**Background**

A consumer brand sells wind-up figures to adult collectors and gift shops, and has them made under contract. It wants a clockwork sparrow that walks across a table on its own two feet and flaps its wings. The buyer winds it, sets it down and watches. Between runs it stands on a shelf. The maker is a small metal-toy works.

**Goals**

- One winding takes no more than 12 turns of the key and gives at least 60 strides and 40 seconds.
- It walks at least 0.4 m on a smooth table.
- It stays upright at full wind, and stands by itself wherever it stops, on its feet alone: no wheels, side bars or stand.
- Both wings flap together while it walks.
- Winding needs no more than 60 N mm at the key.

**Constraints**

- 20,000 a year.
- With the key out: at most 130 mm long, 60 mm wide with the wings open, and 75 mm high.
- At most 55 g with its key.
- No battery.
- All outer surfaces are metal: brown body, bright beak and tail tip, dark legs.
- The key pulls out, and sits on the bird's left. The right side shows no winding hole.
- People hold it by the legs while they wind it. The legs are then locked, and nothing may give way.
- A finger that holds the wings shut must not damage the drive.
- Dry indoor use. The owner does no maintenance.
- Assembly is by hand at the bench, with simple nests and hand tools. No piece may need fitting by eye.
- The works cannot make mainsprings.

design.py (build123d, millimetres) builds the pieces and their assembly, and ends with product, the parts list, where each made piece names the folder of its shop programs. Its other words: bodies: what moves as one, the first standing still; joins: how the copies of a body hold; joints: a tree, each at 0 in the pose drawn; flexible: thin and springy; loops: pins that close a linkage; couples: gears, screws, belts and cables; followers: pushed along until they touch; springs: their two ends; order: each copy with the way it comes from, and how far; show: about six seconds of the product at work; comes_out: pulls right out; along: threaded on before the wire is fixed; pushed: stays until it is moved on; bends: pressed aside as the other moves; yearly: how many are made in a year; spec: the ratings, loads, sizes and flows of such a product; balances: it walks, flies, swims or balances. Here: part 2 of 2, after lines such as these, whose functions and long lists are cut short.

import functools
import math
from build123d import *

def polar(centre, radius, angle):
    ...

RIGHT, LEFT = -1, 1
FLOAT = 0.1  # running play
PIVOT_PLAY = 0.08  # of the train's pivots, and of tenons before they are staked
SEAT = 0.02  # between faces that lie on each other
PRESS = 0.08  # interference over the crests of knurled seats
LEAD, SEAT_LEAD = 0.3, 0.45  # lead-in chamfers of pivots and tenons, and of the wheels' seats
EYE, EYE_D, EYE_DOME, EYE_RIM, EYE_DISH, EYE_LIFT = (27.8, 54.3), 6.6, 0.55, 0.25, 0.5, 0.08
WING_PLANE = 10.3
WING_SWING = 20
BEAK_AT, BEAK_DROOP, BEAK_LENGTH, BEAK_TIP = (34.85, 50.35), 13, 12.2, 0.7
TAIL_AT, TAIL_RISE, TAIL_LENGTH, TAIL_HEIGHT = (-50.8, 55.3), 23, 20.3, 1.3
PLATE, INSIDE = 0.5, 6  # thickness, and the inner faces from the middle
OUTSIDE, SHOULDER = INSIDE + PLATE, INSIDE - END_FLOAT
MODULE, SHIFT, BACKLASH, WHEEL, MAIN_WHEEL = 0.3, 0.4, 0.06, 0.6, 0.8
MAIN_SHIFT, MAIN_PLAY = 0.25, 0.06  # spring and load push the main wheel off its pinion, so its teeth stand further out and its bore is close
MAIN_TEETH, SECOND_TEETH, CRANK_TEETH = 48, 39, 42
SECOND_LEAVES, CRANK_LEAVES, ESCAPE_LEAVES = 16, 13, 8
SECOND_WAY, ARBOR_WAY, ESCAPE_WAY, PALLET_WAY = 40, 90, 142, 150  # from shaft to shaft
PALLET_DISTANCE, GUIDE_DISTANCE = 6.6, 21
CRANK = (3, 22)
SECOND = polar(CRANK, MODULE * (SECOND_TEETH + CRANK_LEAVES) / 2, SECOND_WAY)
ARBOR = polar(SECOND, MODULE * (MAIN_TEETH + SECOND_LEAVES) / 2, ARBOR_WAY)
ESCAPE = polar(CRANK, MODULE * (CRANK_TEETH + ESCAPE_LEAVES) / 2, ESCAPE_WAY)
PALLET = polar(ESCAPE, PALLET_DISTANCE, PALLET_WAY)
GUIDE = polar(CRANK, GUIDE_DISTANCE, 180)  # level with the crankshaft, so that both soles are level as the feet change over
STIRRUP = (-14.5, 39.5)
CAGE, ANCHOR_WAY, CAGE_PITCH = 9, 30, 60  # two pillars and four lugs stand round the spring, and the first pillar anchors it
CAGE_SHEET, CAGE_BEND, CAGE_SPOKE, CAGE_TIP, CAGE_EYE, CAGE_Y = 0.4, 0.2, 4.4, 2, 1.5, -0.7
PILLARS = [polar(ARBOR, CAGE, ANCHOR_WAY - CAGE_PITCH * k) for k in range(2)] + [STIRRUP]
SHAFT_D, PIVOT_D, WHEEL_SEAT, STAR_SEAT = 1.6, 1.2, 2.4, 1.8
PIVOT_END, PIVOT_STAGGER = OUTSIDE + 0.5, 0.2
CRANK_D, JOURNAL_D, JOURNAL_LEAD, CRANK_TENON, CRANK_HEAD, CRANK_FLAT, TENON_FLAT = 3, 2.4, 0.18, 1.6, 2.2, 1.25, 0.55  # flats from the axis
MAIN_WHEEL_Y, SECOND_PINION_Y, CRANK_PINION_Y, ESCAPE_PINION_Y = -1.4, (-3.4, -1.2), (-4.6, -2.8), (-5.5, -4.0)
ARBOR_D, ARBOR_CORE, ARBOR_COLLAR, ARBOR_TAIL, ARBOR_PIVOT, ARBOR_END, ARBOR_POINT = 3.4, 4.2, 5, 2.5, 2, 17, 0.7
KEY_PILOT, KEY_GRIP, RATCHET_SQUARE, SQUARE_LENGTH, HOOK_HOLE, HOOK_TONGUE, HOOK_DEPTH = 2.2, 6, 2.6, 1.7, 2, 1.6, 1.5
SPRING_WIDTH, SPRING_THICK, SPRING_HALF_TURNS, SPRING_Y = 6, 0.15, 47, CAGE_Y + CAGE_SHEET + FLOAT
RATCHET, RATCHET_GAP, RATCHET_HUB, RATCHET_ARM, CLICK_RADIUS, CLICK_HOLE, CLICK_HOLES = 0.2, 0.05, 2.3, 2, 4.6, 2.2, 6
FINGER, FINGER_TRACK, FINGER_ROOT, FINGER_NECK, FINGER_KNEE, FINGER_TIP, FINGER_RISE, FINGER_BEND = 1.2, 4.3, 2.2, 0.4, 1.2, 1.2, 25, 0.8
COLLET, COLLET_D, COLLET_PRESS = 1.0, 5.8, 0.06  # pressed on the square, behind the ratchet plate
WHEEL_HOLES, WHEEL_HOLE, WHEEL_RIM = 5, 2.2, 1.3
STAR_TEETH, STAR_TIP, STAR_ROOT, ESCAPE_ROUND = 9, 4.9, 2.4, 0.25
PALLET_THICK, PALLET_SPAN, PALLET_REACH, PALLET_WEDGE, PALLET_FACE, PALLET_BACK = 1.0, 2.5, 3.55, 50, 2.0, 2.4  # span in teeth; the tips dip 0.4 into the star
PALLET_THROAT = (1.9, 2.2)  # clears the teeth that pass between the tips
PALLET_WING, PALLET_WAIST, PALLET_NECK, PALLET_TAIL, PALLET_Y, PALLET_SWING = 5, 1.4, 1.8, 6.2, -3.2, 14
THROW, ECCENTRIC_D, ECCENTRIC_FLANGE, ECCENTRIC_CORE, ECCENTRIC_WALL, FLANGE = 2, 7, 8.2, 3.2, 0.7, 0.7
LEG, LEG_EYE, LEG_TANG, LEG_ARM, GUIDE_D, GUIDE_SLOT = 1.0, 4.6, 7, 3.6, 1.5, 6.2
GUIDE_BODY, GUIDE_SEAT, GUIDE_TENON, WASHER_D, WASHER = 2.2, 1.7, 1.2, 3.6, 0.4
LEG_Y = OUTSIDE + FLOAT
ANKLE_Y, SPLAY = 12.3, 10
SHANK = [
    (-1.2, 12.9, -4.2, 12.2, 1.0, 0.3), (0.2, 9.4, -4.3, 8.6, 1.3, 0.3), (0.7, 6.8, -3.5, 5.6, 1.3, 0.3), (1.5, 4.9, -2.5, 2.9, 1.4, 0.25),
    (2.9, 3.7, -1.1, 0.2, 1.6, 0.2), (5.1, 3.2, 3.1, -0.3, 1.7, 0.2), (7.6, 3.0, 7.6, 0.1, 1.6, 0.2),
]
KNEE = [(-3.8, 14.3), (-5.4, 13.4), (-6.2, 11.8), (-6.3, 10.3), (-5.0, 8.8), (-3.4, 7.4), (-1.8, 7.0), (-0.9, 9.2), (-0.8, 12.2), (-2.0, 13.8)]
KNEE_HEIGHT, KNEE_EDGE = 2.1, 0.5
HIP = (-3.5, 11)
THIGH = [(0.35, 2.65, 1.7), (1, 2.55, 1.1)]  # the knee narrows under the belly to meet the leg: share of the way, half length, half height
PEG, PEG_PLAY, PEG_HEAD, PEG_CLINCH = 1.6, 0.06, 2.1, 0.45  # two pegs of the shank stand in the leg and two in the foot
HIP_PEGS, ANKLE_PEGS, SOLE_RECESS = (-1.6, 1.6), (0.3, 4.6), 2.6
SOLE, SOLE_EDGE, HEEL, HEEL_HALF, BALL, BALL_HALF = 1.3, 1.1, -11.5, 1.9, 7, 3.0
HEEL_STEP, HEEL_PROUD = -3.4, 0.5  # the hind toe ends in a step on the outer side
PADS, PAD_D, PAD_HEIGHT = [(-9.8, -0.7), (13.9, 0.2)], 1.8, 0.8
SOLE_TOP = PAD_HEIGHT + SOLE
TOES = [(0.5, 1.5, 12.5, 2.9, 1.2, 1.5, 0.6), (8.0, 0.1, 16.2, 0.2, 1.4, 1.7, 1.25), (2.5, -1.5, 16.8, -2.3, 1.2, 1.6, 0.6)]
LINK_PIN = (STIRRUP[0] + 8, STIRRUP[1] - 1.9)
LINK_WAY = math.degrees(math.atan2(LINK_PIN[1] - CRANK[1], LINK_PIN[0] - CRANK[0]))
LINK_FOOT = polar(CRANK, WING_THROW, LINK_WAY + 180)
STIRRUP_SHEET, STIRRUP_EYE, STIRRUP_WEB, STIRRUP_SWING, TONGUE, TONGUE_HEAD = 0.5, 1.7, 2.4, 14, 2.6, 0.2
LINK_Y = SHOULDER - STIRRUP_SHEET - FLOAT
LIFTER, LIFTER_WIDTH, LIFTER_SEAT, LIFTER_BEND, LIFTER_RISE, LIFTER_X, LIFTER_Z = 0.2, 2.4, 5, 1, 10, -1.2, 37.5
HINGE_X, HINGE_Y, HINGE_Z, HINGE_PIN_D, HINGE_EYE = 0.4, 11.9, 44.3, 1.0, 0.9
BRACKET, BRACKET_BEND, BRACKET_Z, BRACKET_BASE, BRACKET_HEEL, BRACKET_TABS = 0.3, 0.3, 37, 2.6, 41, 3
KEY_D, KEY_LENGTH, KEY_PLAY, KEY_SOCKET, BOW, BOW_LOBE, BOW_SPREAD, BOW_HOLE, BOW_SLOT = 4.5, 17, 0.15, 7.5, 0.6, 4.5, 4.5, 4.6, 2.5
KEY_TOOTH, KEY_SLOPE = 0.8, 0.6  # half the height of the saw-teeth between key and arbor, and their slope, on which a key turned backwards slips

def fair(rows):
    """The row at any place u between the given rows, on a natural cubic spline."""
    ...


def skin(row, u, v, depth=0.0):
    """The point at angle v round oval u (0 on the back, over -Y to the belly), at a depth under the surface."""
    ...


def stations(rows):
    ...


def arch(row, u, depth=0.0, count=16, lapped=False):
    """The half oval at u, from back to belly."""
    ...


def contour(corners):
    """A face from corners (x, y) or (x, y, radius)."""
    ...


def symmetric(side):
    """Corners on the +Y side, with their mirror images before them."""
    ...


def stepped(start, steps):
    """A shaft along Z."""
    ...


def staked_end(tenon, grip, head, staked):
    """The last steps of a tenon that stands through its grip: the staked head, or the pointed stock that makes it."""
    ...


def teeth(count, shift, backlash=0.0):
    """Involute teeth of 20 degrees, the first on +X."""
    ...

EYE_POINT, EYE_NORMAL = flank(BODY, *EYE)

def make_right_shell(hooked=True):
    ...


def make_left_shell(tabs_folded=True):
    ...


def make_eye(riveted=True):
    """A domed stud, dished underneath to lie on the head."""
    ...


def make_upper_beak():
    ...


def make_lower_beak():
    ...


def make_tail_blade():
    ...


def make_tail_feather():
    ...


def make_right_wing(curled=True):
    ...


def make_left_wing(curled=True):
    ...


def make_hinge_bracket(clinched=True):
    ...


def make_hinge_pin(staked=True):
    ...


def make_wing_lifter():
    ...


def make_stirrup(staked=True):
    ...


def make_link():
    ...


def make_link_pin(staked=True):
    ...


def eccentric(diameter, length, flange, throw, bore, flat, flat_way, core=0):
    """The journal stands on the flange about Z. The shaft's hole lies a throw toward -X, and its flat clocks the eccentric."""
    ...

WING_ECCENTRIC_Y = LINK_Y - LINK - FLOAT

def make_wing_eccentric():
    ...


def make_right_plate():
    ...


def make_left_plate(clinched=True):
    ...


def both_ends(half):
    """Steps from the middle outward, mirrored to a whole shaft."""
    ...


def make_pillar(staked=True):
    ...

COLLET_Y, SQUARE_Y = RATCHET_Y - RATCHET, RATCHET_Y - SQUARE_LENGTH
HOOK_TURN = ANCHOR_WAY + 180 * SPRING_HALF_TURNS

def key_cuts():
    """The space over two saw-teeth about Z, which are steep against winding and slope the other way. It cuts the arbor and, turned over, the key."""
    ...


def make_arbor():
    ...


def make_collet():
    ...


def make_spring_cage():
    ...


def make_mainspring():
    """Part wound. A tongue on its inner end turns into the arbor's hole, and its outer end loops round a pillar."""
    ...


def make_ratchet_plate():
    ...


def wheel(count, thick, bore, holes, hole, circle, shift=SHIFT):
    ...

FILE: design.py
def make_main_wheel():
    return wheel(MAIN_TEETH, MAIN_WHEEL, ARBOR_D + MAIN_PLAY, CLICK_HOLES, CLICK_HOLE, CLICK_RADIUS, MAIN_SHIFT)


def make_second_wheel():
    return wheel(SECOND_TEETH, WHEEL, WHEEL_SEAT, WHEEL_HOLES, WHEEL_HOLE, (MODULE * SECOND_TEETH - WHEEL_HOLE) / 2 - WHEEL_RIM)


def make_crank_wheel():
    return wheel(CRANK_TEETH, WHEEL, CRANK_D, WHEEL_HOLES, WHEEL_HOLE, (MODULE * CRANK_TEETH - WHEEL_HOLE) / 2 - WHEEL_RIM)


def tip_d(leaves):
    return MODULE * (leaves + 2 + 2 * SHIFT)


def pivoted(steps, turn):
    """A shaft of the train between its two pivots. The higher its turn, the sooner it enters the left plate."""
    return -PIVOT_END, [(PIVOT_D, -SHOULDER, LEAD), *steps, (SHAFT_D, SHOULDER), (PIVOT_D, PIVOT_END + turn * PIVOT_STAGGER, LEAD)]


def second_shaft_steps():
    start, end = SECOND_PINION_Y
    return pivoted([(SHAFT_D, start - WHEEL - SEAT_LEAD), (WHEEL_SEAT + PRESS, start, SEAT_LEAD), (tip_d(SECOND_LEAVES), end)], 3)


TENON_Y = LEG_Y + FLOAT


def crankshaft_steps(staked=True):
    """The crankshaft's steps, and its three flats (from the axis, start, end), which all face the same way."""
    start, end = CRANK_PINION_Y
    first, tenons = both_ends([(JOURNAL_D, TENON_Y, JOURNAL_LEAD), *staked_end(CRANK_TENON, TENON_Y + LEG + FLANGE, CRANK_HEAD, staked)])
    middle, flat_end = len(tenons) // 2, tenons[-2 if staked else -1][1]
    body = [(JOURNAL_D, -SHOULDER, JOURNAL_LEAD), (CRANK_D - FLOAT, start - WHEEL - SEAT_LEAD), (CRANK_D + PRESS, start, SEAT_LEAD), (tip_d(CRANK_LEAVES), end), (CRANK_D, SHOULDER)]
    return first, tenons[:middle] + body + tenons[middle:], [(TENON_FLAT, -flat_end, -TENON_Y), (CRANK_FLAT, WING_ECCENTRIC_Y - FLANGE, SHOULDER), (TENON_FLAT, TENON_Y, flat_end)]


def escape_shaft_steps():
    start, end = ESCAPE_PINION_Y
    return pivoted([(SHAFT_D, start), (tip_d(ESCAPE_LEAVES), end), (STAR_SEAT + PRESS, end + WHEEL + SEAT_LEAD, SEAT_LEAD)], 2)


def pinion_shaft(steps, leaves, start, end):
    with BuildPart() as shaft:
        add(stepped(*steps))
        with BuildSketch(Plane.XY.offset(start)):
            Circle(tip_d(leaves))
            add(teeth(leaves, SHIFT), mode=Mode.SUBTRACT)
        extrude(amount=end - start, dir=(0, 0, 1), mode=Mode.SUBTRACT)
    return shaft.part


def make_second_shaft():
    return pinion_shaft(second_shaft_steps(), SECOND_LEAVES, *SECOND_PINION_Y)


def make_crankshaft(staked=True):
    *steps, flats = crankshaft_steps(staked)
    with BuildPart() as shaft:
        add(pinion_shaft(steps, CRANK_LEAVES, *CRANK_PINION_Y))
        for flat, start, end in flats:
            with Locations((0, -flat, start)):
                Box(CRANK_D, CRANK_D, end - start, align=(Align.CENTER, Align.MAX, Align.MIN), mode=Mode.SUBTRACT)
    return shaft.part


def make_escape_shaft():
    return pinion_shaft(escape_shaft_steps(), ESCAPE_LEAVES, *ESCAPE_PINION_Y)


def make_escape_wheel():
    with BuildPart() as star:
        with BuildSketch():
            add(contour([(*polar((0, 0), STAR_ROOT if k % 2 else STAR_TIP, 180 * k / STAR_TEETH), ESCAPE_ROUND) for k in range(2 * STAR_TEETH)]))
            Circle(STAR_SEAT / 2, mode=Mode.SUBTRACT)
        extrude(amount=WHEEL, dir=(0, 0, 1))
    return star.part


def make_pallet():
    """The escape wheel lies toward +X. The pivot stands on its tangents at the two tips, so that a tooth lifts either tip from rest.
    The broad tail's inertia keeps the pace to 1.9 strides a second at full wind; from 2.3 the bird would topple."""
    way = 180 - 180 * PALLET_SPAN / STAR_TEETH
    tip = polar((PALLET_DISTANCE, 0), PALLET_REACH, way)
    side = [(*PALLET_THROAT, 1), (*polar(tip, PALLET_FACE, way + PALLET_WEDGE / 2), 0.5), (*tip, ESCAPE_ROUND), (*polar(tip, PALLET_BACK, way - PALLET_WEDGE / 2), 0.5), (0.5, PALLET_WING, 1),
            (-PALLET_NECK, PALLET_WAIST, 0.8), (PALLET_NECK - PALLET_TAIL, PALLET_WING, 0.8), (-PALLET_TAIL, PALLET_WING, 0.8)]
    with BuildPart() as pallet:
        with BuildSketch():
            add(contour(symmetric(side)))
            Circle(STAR_SEAT / 2, mode=Mode.SUBTRACT)
        extrude(amount=PALLET_THICK, dir=(0, 0, 1))
    return pallet.part


def pallet_shaft_steps():
    return pivoted([(SHAFT_D, PALLET_Y - PALLET_THICK - SEAT_LEAD), (STAR_SEAT + PRESS, PALLET_Y, SEAT_LEAD), (WHEEL_SEAT, PALLET_Y + 0.6)], 0)


def make_pallet_shaft():
    return stepped(*pallet_shaft_steps())


def make_key_stem():
    with BuildPart() as stem:
        Cylinder(KEY_D / 2, KEY_LENGTH, align=(Align.CENTER, Align.CENTER, Align.MIN))
        chamfer(stem.edges().filter_by(GeomType.CIRCLE), 0.3)
        Cylinder((KEY_PILOT + KEY_PLAY) / 2, KEY_SOCKET, align=(Align.CENTER, Align.CENTER, Align.MIN), mode=Mode.SUBTRACT)
        add([Pos(0, 0, KEY_TOOTH) * Rot(180, 0, 0) * cut for cut in key_cuts()], mode=Mode.SUBTRACT)
        with BuildSketch(Plane.XY.offset(KEY_LENGTH)):
            Rectangle(2 * KEY_D, BOW + FLOAT)
        extrude(amount=-BOW_SLOT, mode=Mode.SUBTRACT)
    return stem.part


def make_key_bow():
    with BuildPart() as bow:
        with BuildSketch():
            with Locations((0, BOW_LOBE)):
                SlotCenterToCenter(2 * BOW_SPREAD, 2 * BOW_LOBE)
                with GridLocations(2 * BOW_SPREAD, 0, 2, 1):
                    Circle(BOW_HOLE / 2, mode=Mode.SUBTRACT)
        extrude(amount=BOW)
    return bow.part


# ---- Legs

def make_leg_eccentric():
    return eccentric(ECCENTRIC_D, LEG, ECCENTRIC_FLANGE, THROW, CRANK_TENON, TENON_FLAT, 90, ECCENTRIC_CORE)


def guide_pin_steps(staked=True):
    """Pressed into both plates, it is the movement's lowest pillar."""
    shoulder = LEG_Y + LEG + FLOAT
    return both_ends([(GUIDE_BODY, INSIDE), (GUIDE_SEAT + PRESS, OUTSIDE, LEAD / 2), (GUIDE_D, shoulder), *staked_end(GUIDE_TENON, shoulder + WASHER, 1.8, staked)])


def make_guide_pin(staked=True):
    return stepped(*guide_pin_steps(staked))


def make_guide_washer():
    with BuildPart() as washer:
        with BuildSketch():
            Circle(WASHER_D / 2)
            Circle((GUIDE_TENON + PIVOT_PLAY) / 2, mode=Mode.SUBTRACT)
        extrude(amount=WASHER)
    return washer.part


def make_leg():
    """About the eye: an arm back to the guide slot, and a broad tang down through the belly."""
    hip, edge = (HIP[0] - CRANK[0], HIP[1] - CRANK[1]), PEG / 2 + LEG + PEG_PLAY
    rear, front = hip[0] - LEG_TANG / 2, hip[0] + LEG_TANG / 2
    with BuildPart() as leg:
        with BuildSketch() as sketch:
            Circle(LEG_EYE)
            SlotCenterPoint((-(GUIDE_DISTANCE + (GUIDE_SLOT - GUIDE_D) / 2) / 2, 0), (0, 0), LEG_ARM)
            add(contour([(rear, 0), (rear, hip[1] - edge, edge), (front, hip[1] - edge, edge), (front, 0)]))
            fillet([sketch.vertices().sort_by_distance(near)[0] for near in ((front, -LEG_EYE, 0), (rear, -LEG_ARM / 2, 0))], 1)
            Circle((ECCENTRIC_D + FLOAT) / 2, mode=Mode.SUBTRACT)
            with Locations((-GUIDE_DISTANCE, 0)):
                SlotOverall(GUIDE_SLOT, GUIDE_D + FLOAT, mode=Mode.SUBTRACT)
            with Locations([(hip[0] + x, hip[1]) for x in HIP_PEGS]):
                Circle((PEG + PEG_PLAY) / 2, mode=Mode.SUBTRACT)
        extrude(amount=LEG)
    return leg.part


def splayed(point):
    """The right shank turns outward with its foot."""
    return point - Vector(0, point.X * math.tan(math.radians(SPLAY)), 0)


def peg(grip, peened):
    """A peg along Z through a grip, with its end peened, or as cast with stock for the head and for the play in its hole."""
    stock = (grip * (PEG + PEG_PLAY) ** 2 + PEG_CLINCH * PEG_HEAD**2) / PEG**2
    return stepped(-0.3, [(PEG + PEG_PLAY - SEAT, grip), (PEG_HEAD, grip + PEG_CLINCH)] if peened else [(PEG, stock + LEAD / 3, LEAD)])


def make_right_shank(peened=True):
    """The ankle is over the origin; +Y is toward the leg."""
    row, inward = fair(SHANK), ANKLE_Y - LEG_Y - LEG
    half = lambda u, way: Edge.make_spline([splayed(skin(row, u, way * k * math.pi / 10)) for k in range(11)], [(0, -way, 0), (0, way, 0)])
    ovals = [Wire([half(u, 1), half(u, -1)]) for u in stations(SHANK)]
    loop = lambda points: Wire([Edge.make_spline(points, periodic=True, parameters=list(range(len(points) + 1)))])
    knee, ways = loop([splayed(Vector(x, 0, z)) for x, z in KNEE]), [math.pi / 2 + math.tau * k / len(KNEE) for k in range(len(KNEE))]
    thigh = [loop([Vector(HIP[0] + long * math.cos(way), share * inward, HIP[1] + high * math.sin(way) * (1 + 0.3 * math.cos(way) ** 2)) for way in ways]) for share, long, high in THIGH]
    with BuildPart() as shank:
        extrude(Face(knee), amount=KNEE_HEIGHT, dir=(0, -1, 0))
        fillet(shank.faces().sort_by(Axis.Y)[0].edges(), KNEE_EDGE)
        add(Solid.make_loft([knee, *thigh], ruled=True))
        add(Solid.make_loft(ovals))
        split(bisect_by=Plane.XY.offset(SOLE_TOP))
        add([Pos(HIP[0] + x, inward, HIP[1]) * Rot(-90, 0, 0) * peg(LEG, peened) for x in HIP_PEGS])
        add([Pos(*polar((0, 0), x, -SPLAY), SOLE_TOP) * Rot(180, 0, 0) * peg(SOLE - PEG_CLINCH, peened) for x in ANKLE_PEGS])
    return shank.part


def make_left_shank(peened=True):
    with BuildPart() as shank:
        add(make_right_shank(peened).mirror(Plane.XZ))
    return shank.part


def toe(root_x, root_y, tip_x, tip_y, half, height, first):
    """A domed toe that tapers to a round claw."""
    length = math.hypot(tip_x - root_x, tip_y - root_y)
    rows = [(s * length, half * w, s * length, -half * w, height * h, 0.1) for s, w, h in [(0, 0.95, first), (0.35, 0.95, (first + 2) / 3), (0.65, 1, 1), (0.86, 0.8, 0.85), (0.97, 0.45, 0.52), (1, 0.15, 0.22)]]
    row = fair(rows)
    solid = Solid.make_loft([Wire([a := arch(row, u, count=10), Edge.make_line(a @ 1, a @ 0)]) for u in stations(rows)])
    return Pos(root_x, root_y) * Rot(0, 0, math.degrees(math.atan2(tip_y - root_y, tip_x - root_x))) * Rot(-90, 0, 0) * solid


def peg_sockets():
    """The holes for the shank's pegs, with the recesses under them that take the peened heads."""
    return [Pos(x, 0) * stepped(0, [(SOLE_RECESS, PEG_CLINCH), (PEG + PEG_PLAY, SOLE)]) for x in ANKLE_PEGS]


@functools.cache
def make_left_foot():
    """The underside of the sole lies on XY."""
    waist = BALL_HALF - 0.6
    sole = symmetric([(BALL + 4, 1.3, 1.2), (BALL, BALL_HALF, 3), (HEEL_STEP - 3, waist - 0.3, 1.5)])
    heel = [(HEEL, -HEEL_HALF, 1.8), (HEEL_STEP, -waist, 1.2), (HEEL_STEP, waist + HEEL_PROUD, 1.2), (HEEL, HEEL_HALF, 1.8)]
    with BuildPart() as foot:
        for outline in (sole, heel):
            slab = extrude(contour(outline), amount=SOLE, dir=(0, 0, 1), mode=Mode.PRIVATE)
            add(slab.fillet(SOLE_EDGE, slab.edges().group_by(Axis.Z)[-1]))
        for sizes in TOES:
            add(toe(*sizes))
        for x, y in PADS:
            with BuildSketch(Plane.XZ.offset(-y)):
                with BuildLine():
                    TangentArc((x, -PAD_HEIGHT), (x + PAD_D / 2, 0), tangent=(1, 0))
                    Polyline((x + PAD_D / 2, 0), (x, 0), (x, -PAD_HEIGHT))
                make_face()
            revolve(axis=Axis((x, y, 0), (0, 0, 1)))
        add(peg_sockets(), mode=Mode.SUBTRACT)
    return foot.part


def make_right_foot():
    with BuildPart() as foot:
        add(make_left_foot().mirror(Plane.XZ))
    return foot.part


# ---- Places

def on_shaft(centre, y=0.0, turn=0.0):
    """A round piece on a shaft across the bird: its Z along +Y, its X turned up from +X."""
    return Pos(centre[0], y, centre[1]) * Rot(-90, 0, 0) * Rot(0, 0, -turn)


def upright(centre, y, turn=0.0):
    """A flat piece as seen from the right, its underside at y."""
    return Pos(centre[0], y, centre[1]) * Rot(90, 0, 0) * Rot(0, 0, turn)


def meshed(turn, count, leaves, way):
    """The turn of a gear of so many leaves that lies in the direction way from its mate."""
    return way + 180 + (way - turn) * count / leaves + 180 / leaves


def point(centre, y=0.0):
    return [centre[0], y, centre[1]]


ARBOR_TURN = HOOK_TURN % 360
FINGER_END = FINGER_KNEE + (FINGER_BEND + RATCHET) * math.sin(math.radians(FINGER_RISE)) + FINGER_TIP * math.cos(math.radians(FINGER_RISE))
CLICK_TURN = math.degrees(math.atan2(FINGER_TRACK, FINGER_END + FLOAT - CLICK_HOLE / 2))
MAIN_TURN = ARBOR_TURN - CLICK_TURN
STAR_TURN = PALLET_WAY + 180 * PALLET_SPAN / STAR_TEETH + 90 / STAR_TEETH

if __name__ == "__main__":
    beak_place = Pos(point(BEAK_AT)) * Rot(0, BEAK_DROOP, 0)
    tail_place = Pos(point(TAIL_AT)) * Rot(0, TAIL_RISE, 0) * Rot(0, 0, 180)
    eye_place = lambda side: Plane(Vector(EYE_POINT.X, -side * EYE_POINT.Y, EYE_POINT.Z), z_dir=(EYE_NORMAL.X, -side * EYE_NORMAL.Y, EYE_NORMAL.Z)).offset(EYE_LIFT).location
    ankle = lambda side: Pos(side * THROW, side * ANKLE_Y, 0)
    sides = (RIGHT, LEFT)
    eye, blade, bracket, hinge_pin = make_eye(), make_tail_blade(), make_hinge_bracket(), make_hinge_pin()
    pillar, leg, leg_eccentric, washer = make_pillar(), make_leg(), make_leg_eccentric(), make_guide_washer()
    assembly = Compound(children=[
        Location() * make_right_shell(),  # Right shell-1
        Location() * make_left_shell(),  # Left shell-1
        *[eye_place(side) * eye for side in sides],  # Eye
        beak_place * make_upper_beak(),  # Upper beak-1
        beak_place * Rot(180, 0, 0) * make_lower_beak(),  # Lower beak-1
        *[tail_place * Rot(turn, 0, 0) * blade for turn in (0, 180)],  # Tail blade
        tail_place * Pos(0, 0, TAIL_HEIGHT) * make_tail_feather(),  # Tail feather-1
        Pos(0, -WING_PLANE, 0) * make_right_wing(),  # Right wing-1
        Pos(0, WING_PLANE, 0) * make_left_wing(),  # Left wing-1
        *[Pos(HINGE_X, 0, BRACKET_Z) * Rot(0, 0, 90 - side * 90) * bracket for side in sides],  # Hinge bracket
        *[Pos(HINGE_X, side * HINGE_Y, HINGE_Z) * Rot(0, -90, 0) * hinge_pin for side in sides],  # Hinge pin
        upright((0, 0), -INSIDE) * make_right_plate(),  # Right plate-1
        upright((0, 0), OUTSIDE) * make_left_plate(),  # Left plate-1
        *[on_shaft(centre) * pillar for centre in PILLARS],  # Pillar
        on_shaft(ARBOR, 0, ARBOR_TURN) * make_arbor(),  # Arbor-1
        on_shaft(ARBOR, SPRING_Y + SPRING_WIDTH, ARBOR_TURN) * Rot(180, 0, 0) * make_mainspring(),  # Mainspring-1
        on_shaft(ARBOR, CAGE_Y, ANCHOR_WAY) * make_spring_cage(),  # Spring cage-1
        on_shaft(ARBOR, COLLET_Y, ARBOR_TURN) * make_ratchet_plate(),  # Ratchet plate-1
        on_shaft(ARBOR, COLLET_Y - COLLET, ARBOR_TURN) * make_collet(),  # Collet-1
        on_shaft(ARBOR, MAIN_WHEEL_Y - MAIN_WHEEL, MAIN_TURN) * make_main_wheel(),  # Main wheel-1
        on_shaft(SECOND, 0, meshed(MAIN_TURN, MAIN_TEETH, SECOND_LEAVES, ARBOR_WAY + 180)) * make_second_shaft(),  # Second shaft-1
        on_shaft(SECOND, SECOND_PINION_Y[0] - WHEEL, meshed(0, CRANK_LEAVES, SECOND_TEETH, SECOND_WAY)) * make_second_wheel(),  # Second wheel-1
        on_shaft(CRANK) * make_crankshaft(),  # Crankshaft-1
        on_shaft(CRANK, CRANK_PINION_Y[0] - WHEEL) * make_crank_wheel(),  # Crank wheel-1
        on_shaft(ESCAPE, 0, meshed(0, CRANK_TEETH, ESCAPE_LEAVES, ESCAPE_WAY)) * make_escape_shaft(),  # Escape shaft-1
        on_shaft(ESCAPE, ESCAPE_PINION_Y[1], STAR_TURN) * make_escape_wheel(),  # Escape wheel-1
        on_shaft(PALLET) * make_pallet_shaft(),  # Pallet shaft-1
        on_shaft(PALLET, PALLET_Y - PALLET_THICK, PALLET_WAY + 180) * make_pallet(),  # Pallet-1
        on_shaft(LINK_FOOT, WING_ECCENTRIC_Y, LINK_WAY + 180) * make_wing_eccentric(),  # Wing eccentric-1
        upright(LINK_FOOT, LINK_Y, LINK_WAY) * make_link(),  # Link-1
        on_shaft(LINK_PIN) * make_link_pin(),  # Link pin-1
        Plane((LIFTER_X + STIRRUP_SHEET / 2, 0, STIRRUP[1]), x_dir=(0, -1, 0), z_dir=(-1, 0, 0)).location * make_stirrup(),  # Stirrup-1
        Pos(LIFTER_X, 0, LIFTER_Z) * make_wing_lifter(),  # Wing lifter-1
        on_shaft(GUIDE) * make_guide_pin(),  # Guide pin-1
        *[Pos(point(GUIDE, side * (LEG_Y + LEG + FLOAT))) * Rot(-90 * side, 0, 0) * washer for side in sides],  # Guide washer
        *[Plane((CRANK[0] + side * THROW, side * (TENON_Y + LEG), CRANK[1]), x_dir=(side, 0, 0), z_dir=(0, -side, 0)).location * leg_eccentric for side in sides],  # Leg eccentric
        *[upright((CRANK[0] + side * THROW, CRANK[1]), side * (LEG_Y + LEG / 2) + LEG / 2) * leg for side in sides],  # Leg
        ankle(RIGHT) * make_right_shank(),  # Right shank-1
        ankle(LEFT) * make_left_shank(),  # Left shank-1
        ankle(RIGHT) * Pos(0, 0, PAD_HEIGHT) * Rot(0, 0, -SPLAY) * make_right_foot(),  # Right foot-1
        ankle(LEFT) * Pos(0, 0, PAD_HEIGHT) * Rot(0, 0, SPLAY) * make_left_foot(),  # Left foot-1
        on_shaft(ARBOR, ARBOR_END - KEY_GRIP, ARBOR_TURN) * make_key_stem(),  # Key stem-1
        on_shaft(ARBOR, ARBOR_END - KEY_GRIP + KEY_LENGTH - BOW_SLOT, ARBOR_TURN) * Pos(0, BOW / 2, 0) * Rot(90, 0, 0) * make_key_bow(),  # Key bow-1
    ])

BROWN, BRONZE = "#7a3213 paint", "#5e503c paint"
HANDS, ACROSS = [(1, "Right", RIGHT), (2, "Left", LEFT)], [0, 1, 0]


def made(name, material, finish, **more):
    return name, {"folder": name.lower().replace(" ", "_"), "material": material, "finish": finish, **more}


def hinge(name, on, moves, centre, y=0.0, **more):
    return {"name": name, "type": "hinge", "on": on, "moves": moves, "at": point(centre, y), "axis": ACROSS, **more}


def put(name, side=None):
    return {"put": [name], "from": [0, side, 0], "travel": 45} if side else {"put": [name]}


product = {
    "name": "Clockwork tin sparrow",
    "yearly": 20000,
    "pieces": dict([
        *(made(name, "steel DC01", BROWN, set=True) for name in ("Right shell", "Left shell", "Right wing", "Left wing")),
        made("Eye", "cold-heading steel C10C", "black paint", set=True),
        *(made(name, "brass C260", "brass") for name in ("Upper beak", "Lower beak", "Tail blade", "Tail feather", "Main wheel", "Second wheel", "Crank wheel", "Escape wheel", "Collet", "Right plate")),
        *(made(name, "zinc", "zinc") for name in ("Wing eccentric", "Leg eccentric")),
        *(made(name, "steel DC01", "steel") for name in ("Spring cage", "Link", "Pallet", "Guide washer", "Key bow")),
        *(made(name, "steel DC01", "steel", set=True) for name in ("Hinge bracket", "Stirrup")),
        *(made(name, "brass C260", "brass", set=True) for name in ("Left plate", "Link pin", "Guide pin")),
        *(made(name, "cold-heading steel C10C", "steel", set=True) for name in ("Hinge pin", "Pillar", "Crankshaft")),
        *(made(name, "cold-heading steel C10C", "steel") for name in ("Arbor", "Key stem")),
        *(made(name, "free-cutting steel 11SMnPb30", "steel") for name in ("Second shaft", "Escape shaft", "Pallet shaft")),
        *(made(name, "spring steel", "blackened steel", flexible=True) for name in ("Ratchet plate", "Wing lifter")),
        made("Leg", "steel DC01", "blackened steel"),
        *(made(name, "zinc", BRONZE, set=True) for name in ("Right shank", "Left shank")),
        *(made(name, "zinc", BRONZE) for name in ("Right foot", "Left foot")),
        ("Mainspring", {"bought": "clock mainspring 6 x 0.15 x 750, loop end", "material": "spring steel", "finish": "blackened steel", "grams": 5.3, "flexible": True}),
    ]),
    "bodies": {
        "body": [],
        "main wheel": ["Main wheel-1"],
        "arbor": ["Arbor-1", "Ratchet plate-1", "Collet-1"],
        "key": ["Key stem-1", "Key bow-1"],
        "second shaft": ["Second shaft-1", "Second wheel-1"],
        "crankshaft": ["Crankshaft-1", "Crank wheel-1", "Wing eccentric-1", "Leg eccentric-1", "Leg eccentric-2"],
        "escape shaft": ["Escape shaft-1", "Escape wheel-1"],
        "pallet": ["Pallet shaft-1", "Pallet-1"],
        "link": ["Link-1"],
        "stirrup": ["Stirrup-1", "Link pin-1", "Wing lifter-1"],
        **{f"{hand.lower()} leg": [f"Leg-{k}", f"{hand} shank-1", f"{hand} foot-1"] for k, hand, side in HANDS},
        **{f"{hand.lower()} wing": [f"{hand} wing-1"] for k, hand, side in HANDS},
    },
    "joins": [
        ["Left shell-1", "Right shell-1", "stake"], ["Left plate-1", "Left shell-1", "stake"],
        *(join for k, hand, side in HANDS for join in [
            [f"Eye-{k}", f"{hand} shell-1", "stake"], [f"Hinge bracket-{k}", f"{hand} shell-1", "stake"], [f"Hinge pin-{k}", f"Hinge bracket-{k}", "stake"],
            *([f"Pillar-{n + 1}", f"{hand} plate-1", "stake"] for n in range(len(PILLARS))),
            ["Guide pin-1", f"{hand} plate-1", "press"], ["Guide pin-1", f"Guide washer-{k}", "stake"], ["Crankshaft-1", f"Leg eccentric-{k}", "stake"],
            [f"{hand} shank-1", f"Leg-{k}", "stake"], [f"{hand} shank-1", f"{hand} foot-1", "stake"]]),
        ["Tail blade-1", "Left shell-1", "solder"], ["Upper beak-1", "Left shell-1", "solder"],
        ["Upper beak-1", "Lower beak-1", "solder"], ["Tail blade-1", "Tail blade-2", "solder"], ["Tail feather-1", "Tail blade-1", "solder"],
        ["Collet-1", "Arbor-1", "press"], ["Link pin-1", "Stirrup-1", "stake"], ["Stirrup-1", "Wing lifter-1", "stake"], ["Key bow-1", "Key stem-1", "solder"],
        ["Second wheel-1", "Second shaft-1", "press"], ["Crank wheel-1", "Crankshaft-1", "press"],
        ["Escape wheel-1", "Escape shaft-1", "press"], ["Pallet-1", "Pallet shaft-1", "press"],
    ],

    "joints": [
        hinge("run", "body", "main wheel", ARBOR),  # turns only as far as the spring is wound, under eleven turns
        hinge("wind", "main wheel", "arbor", ARBOR, holds_by=["Ratchet plate-1", "Main wheel-1"]),  # turns one way only
        {"name": "key", "type": "slide", "on": "arbor", "moves": "key", "at": point(ARBOR, ARBOR_END), "axis": ACROSS, "range": [0, KEY_LENGTH], "comes_out": True},
        hinge("second", "body", "second shaft", SECOND),
        hinge("crank", "body", "crankshaft", CRANK),
        hinge("escape", "body", "escape shaft", ESCAPE),
        hinge("pallet", "body", "pallet", PALLET, range=[-PALLET_SWING, PALLET_SWING]),
        hinge("link", "crankshaft", "link", LINK_FOOT, LINK_Y),
        hinge("stirrup", "body", "stirrup", STIRRUP, range=[-STIRRUP_SWING, 0]),
        *(hinge(f"{hand.lower()} leg", "crankshaft", f"{hand.lower()} leg", (CRANK[0] + side * THROW, CRANK[1]), side * LEG_Y) for k, hand, side in HANDS),
        # The wings lie on the lifter by their weight. A finger can raise them a little past the driven swing, until their tabs meet the ends of the slots.
        *({"name": f"{hand.lower()} wing", "type": "hinge", "on": "body", "moves": f"{hand.lower()} wing", "at": [HINGE_X, side * HINGE_Y, HINGE_Z], "axis": [side, 0, 0], "range": [0, WING_SWING]} for k, hand, side in HANDS),
    ],
    "couples": [
        {"follows": "second", "drive": "run", "ratio": -MAIN_TEETH / SECOND_LEAVES, "between": ["Second shaft-1", "Main wheel-1"]},
        {"follows": "crank", "drive": "second", "ratio": -SECOND_TEETH / CRANK_LEAVES, "between": ["Crankshaft-1", "Second wheel-1"]},
        {"follows": "escape", "drive": "crank", "ratio": -CRANK_TEETH / ESCAPE_LEAVES, "between": ["Escape shaft-1", "Crank wheel-1"]},
    ],
    "loops": [
        {"between": ["link", "stirrup"], "at": point(LINK_PIN, LINK_Y), "axis": ACROSS},
        *({"between": [f"{hand.lower()} leg", "body"], "type": "slot", "at": point(GUIDE, side * LEG_Y), "axis": ACROSS, "along": [1, 0, 0]} for k, hand, side in HANDS),
    ],
    "followers": [
        {"joint": "pallet", "between": ["Pallet-1", "Escape wheel-1"], "pushed": True},
        *({"joint": f"{hand.lower()} wing", "between": [f"{hand} wing-1", "Wing lifter-1"], "toward": -1} for k, hand, side in HANDS),
    ],
    "bends": [["Ratchet plate-1", "Main wheel-1"]],
    "springs": [{"copy": "Mainspring-1", "from": ["body", point(PILLARS[0], SPRING_Y + SPRING_WIDTH / 2)], "to": ["arbor", point(polar(ARBOR, ARBOR_CORE / 2, ARBOR_TURN), SPRING_Y + SPRING_WIDTH / 2)]}],
    "balances": True,
    "order": [
        {"group": "second", "steps": [put("Second shaft-1"), put("Second wheel-1", RIGHT)]},
        {"group": "crank", "steps": [put("Crankshaft-1"), put("Crank wheel-1", RIGHT)]},
        {"group": "escape", "steps": [put("Escape shaft-1"), put("Escape wheel-1", LEFT)]},
        {"group": "pallet", "steps": [put("Pallet shaft-1"), put("Pallet-1", RIGHT)]},
        {"group": "arbor", "steps": [put("Arbor-1"), put("Main wheel-1", RIGHT), put("Ratchet plate-1", RIGHT), put("Collet-1", RIGHT)]},
        {"group": "rocker", "steps": [put("Link pin-1"), put("Link-1", LEFT), {"put": ["Stirrup-1"], "path": [[0, 2, 0], [0, 0, 10]]}, {"put": ["Wing lifter-1"], "from": [0, 0, 1], "travel": 10}]},
        {"group": "beak", "steps": [put("Lower beak-1"), {"put": ["Upper beak-1"], "from": [0, 0, 1], "travel": 12}]},
        {"group": "tail", "steps": [put("Tail blade-2"), *({"put": [name], "from": [0, 0, 1], "travel": 20} for name in ("Tail blade-1", "Tail feather-1"))]},
        {"group": "key", "steps": [put("Key stem-1"), put("Key bow-1", LEFT)]},
        *(group for k, hand, side in HANDS for group in [
            {"group": f"{hand} hinge", "steps": [put(f"Hinge bracket-{k}"), {"put": [f"Hinge pin-{k}"], "from": [1, 0, 0], "travel": 15}]},
            {"group": f"{hand} leg", "steps": [put(f"{hand} foot-1"), {"put": [f"{hand} shank-1"], "from": [0, 0, 1], "travel": 6}, put(f"Leg-{k}", -side)]},
            {"group": f"{hand} half", "steps": [  # the wing's tabs are curled from the open side of the shell
                put(f"{hand} shell-1"), *(put(name, RIGHT) for name in ("@beak", "@tail") if side == LEFT), put(f"@{hand} hinge", -side),
                {"put": [f"Eye-{k}"], "from": [EYE_NORMAL.X, -side * EYE_NORMAL.Y, EYE_NORMAL.Z], "travel": 15}, put(f"{hand} wing-1", side)]}]),
        put("Right plate-1"),  # on a nest, whose holes keep the pivots upright
        {"put": [f"Pillar-{n + 1}" for n in range(len(PILLARS))] + ["Guide pin-1"], "from": ACROSS, "travel": 20},
        *(put(name, LEFT) for name in ("@crank", "@second", "@escape", "@pallet", "@arbor", "Spring cage-1", "Mainspring-1", "Wing eccentric-1", "@rocker", "Left plate-1")),
        *(put(name, side) for k, hand, side in HANDS for name in (f"@{hand} leg", f"Leg eccentric-{k}", f"Guide washer-{k}")),
        put("@Left half", LEFT), put("@Right half", RIGHT),  # the left plate's tabs are clinched before the right half goes on
        put("@key", LEFT),
    ],
    "show": [{"move": {"wind": 360}, "seconds": 1.5}, {"move": {"run": -270}, "seconds": 4.5, "steady": True}],
    "spec": {"size": [115, None, 64], "grams": 50},
}
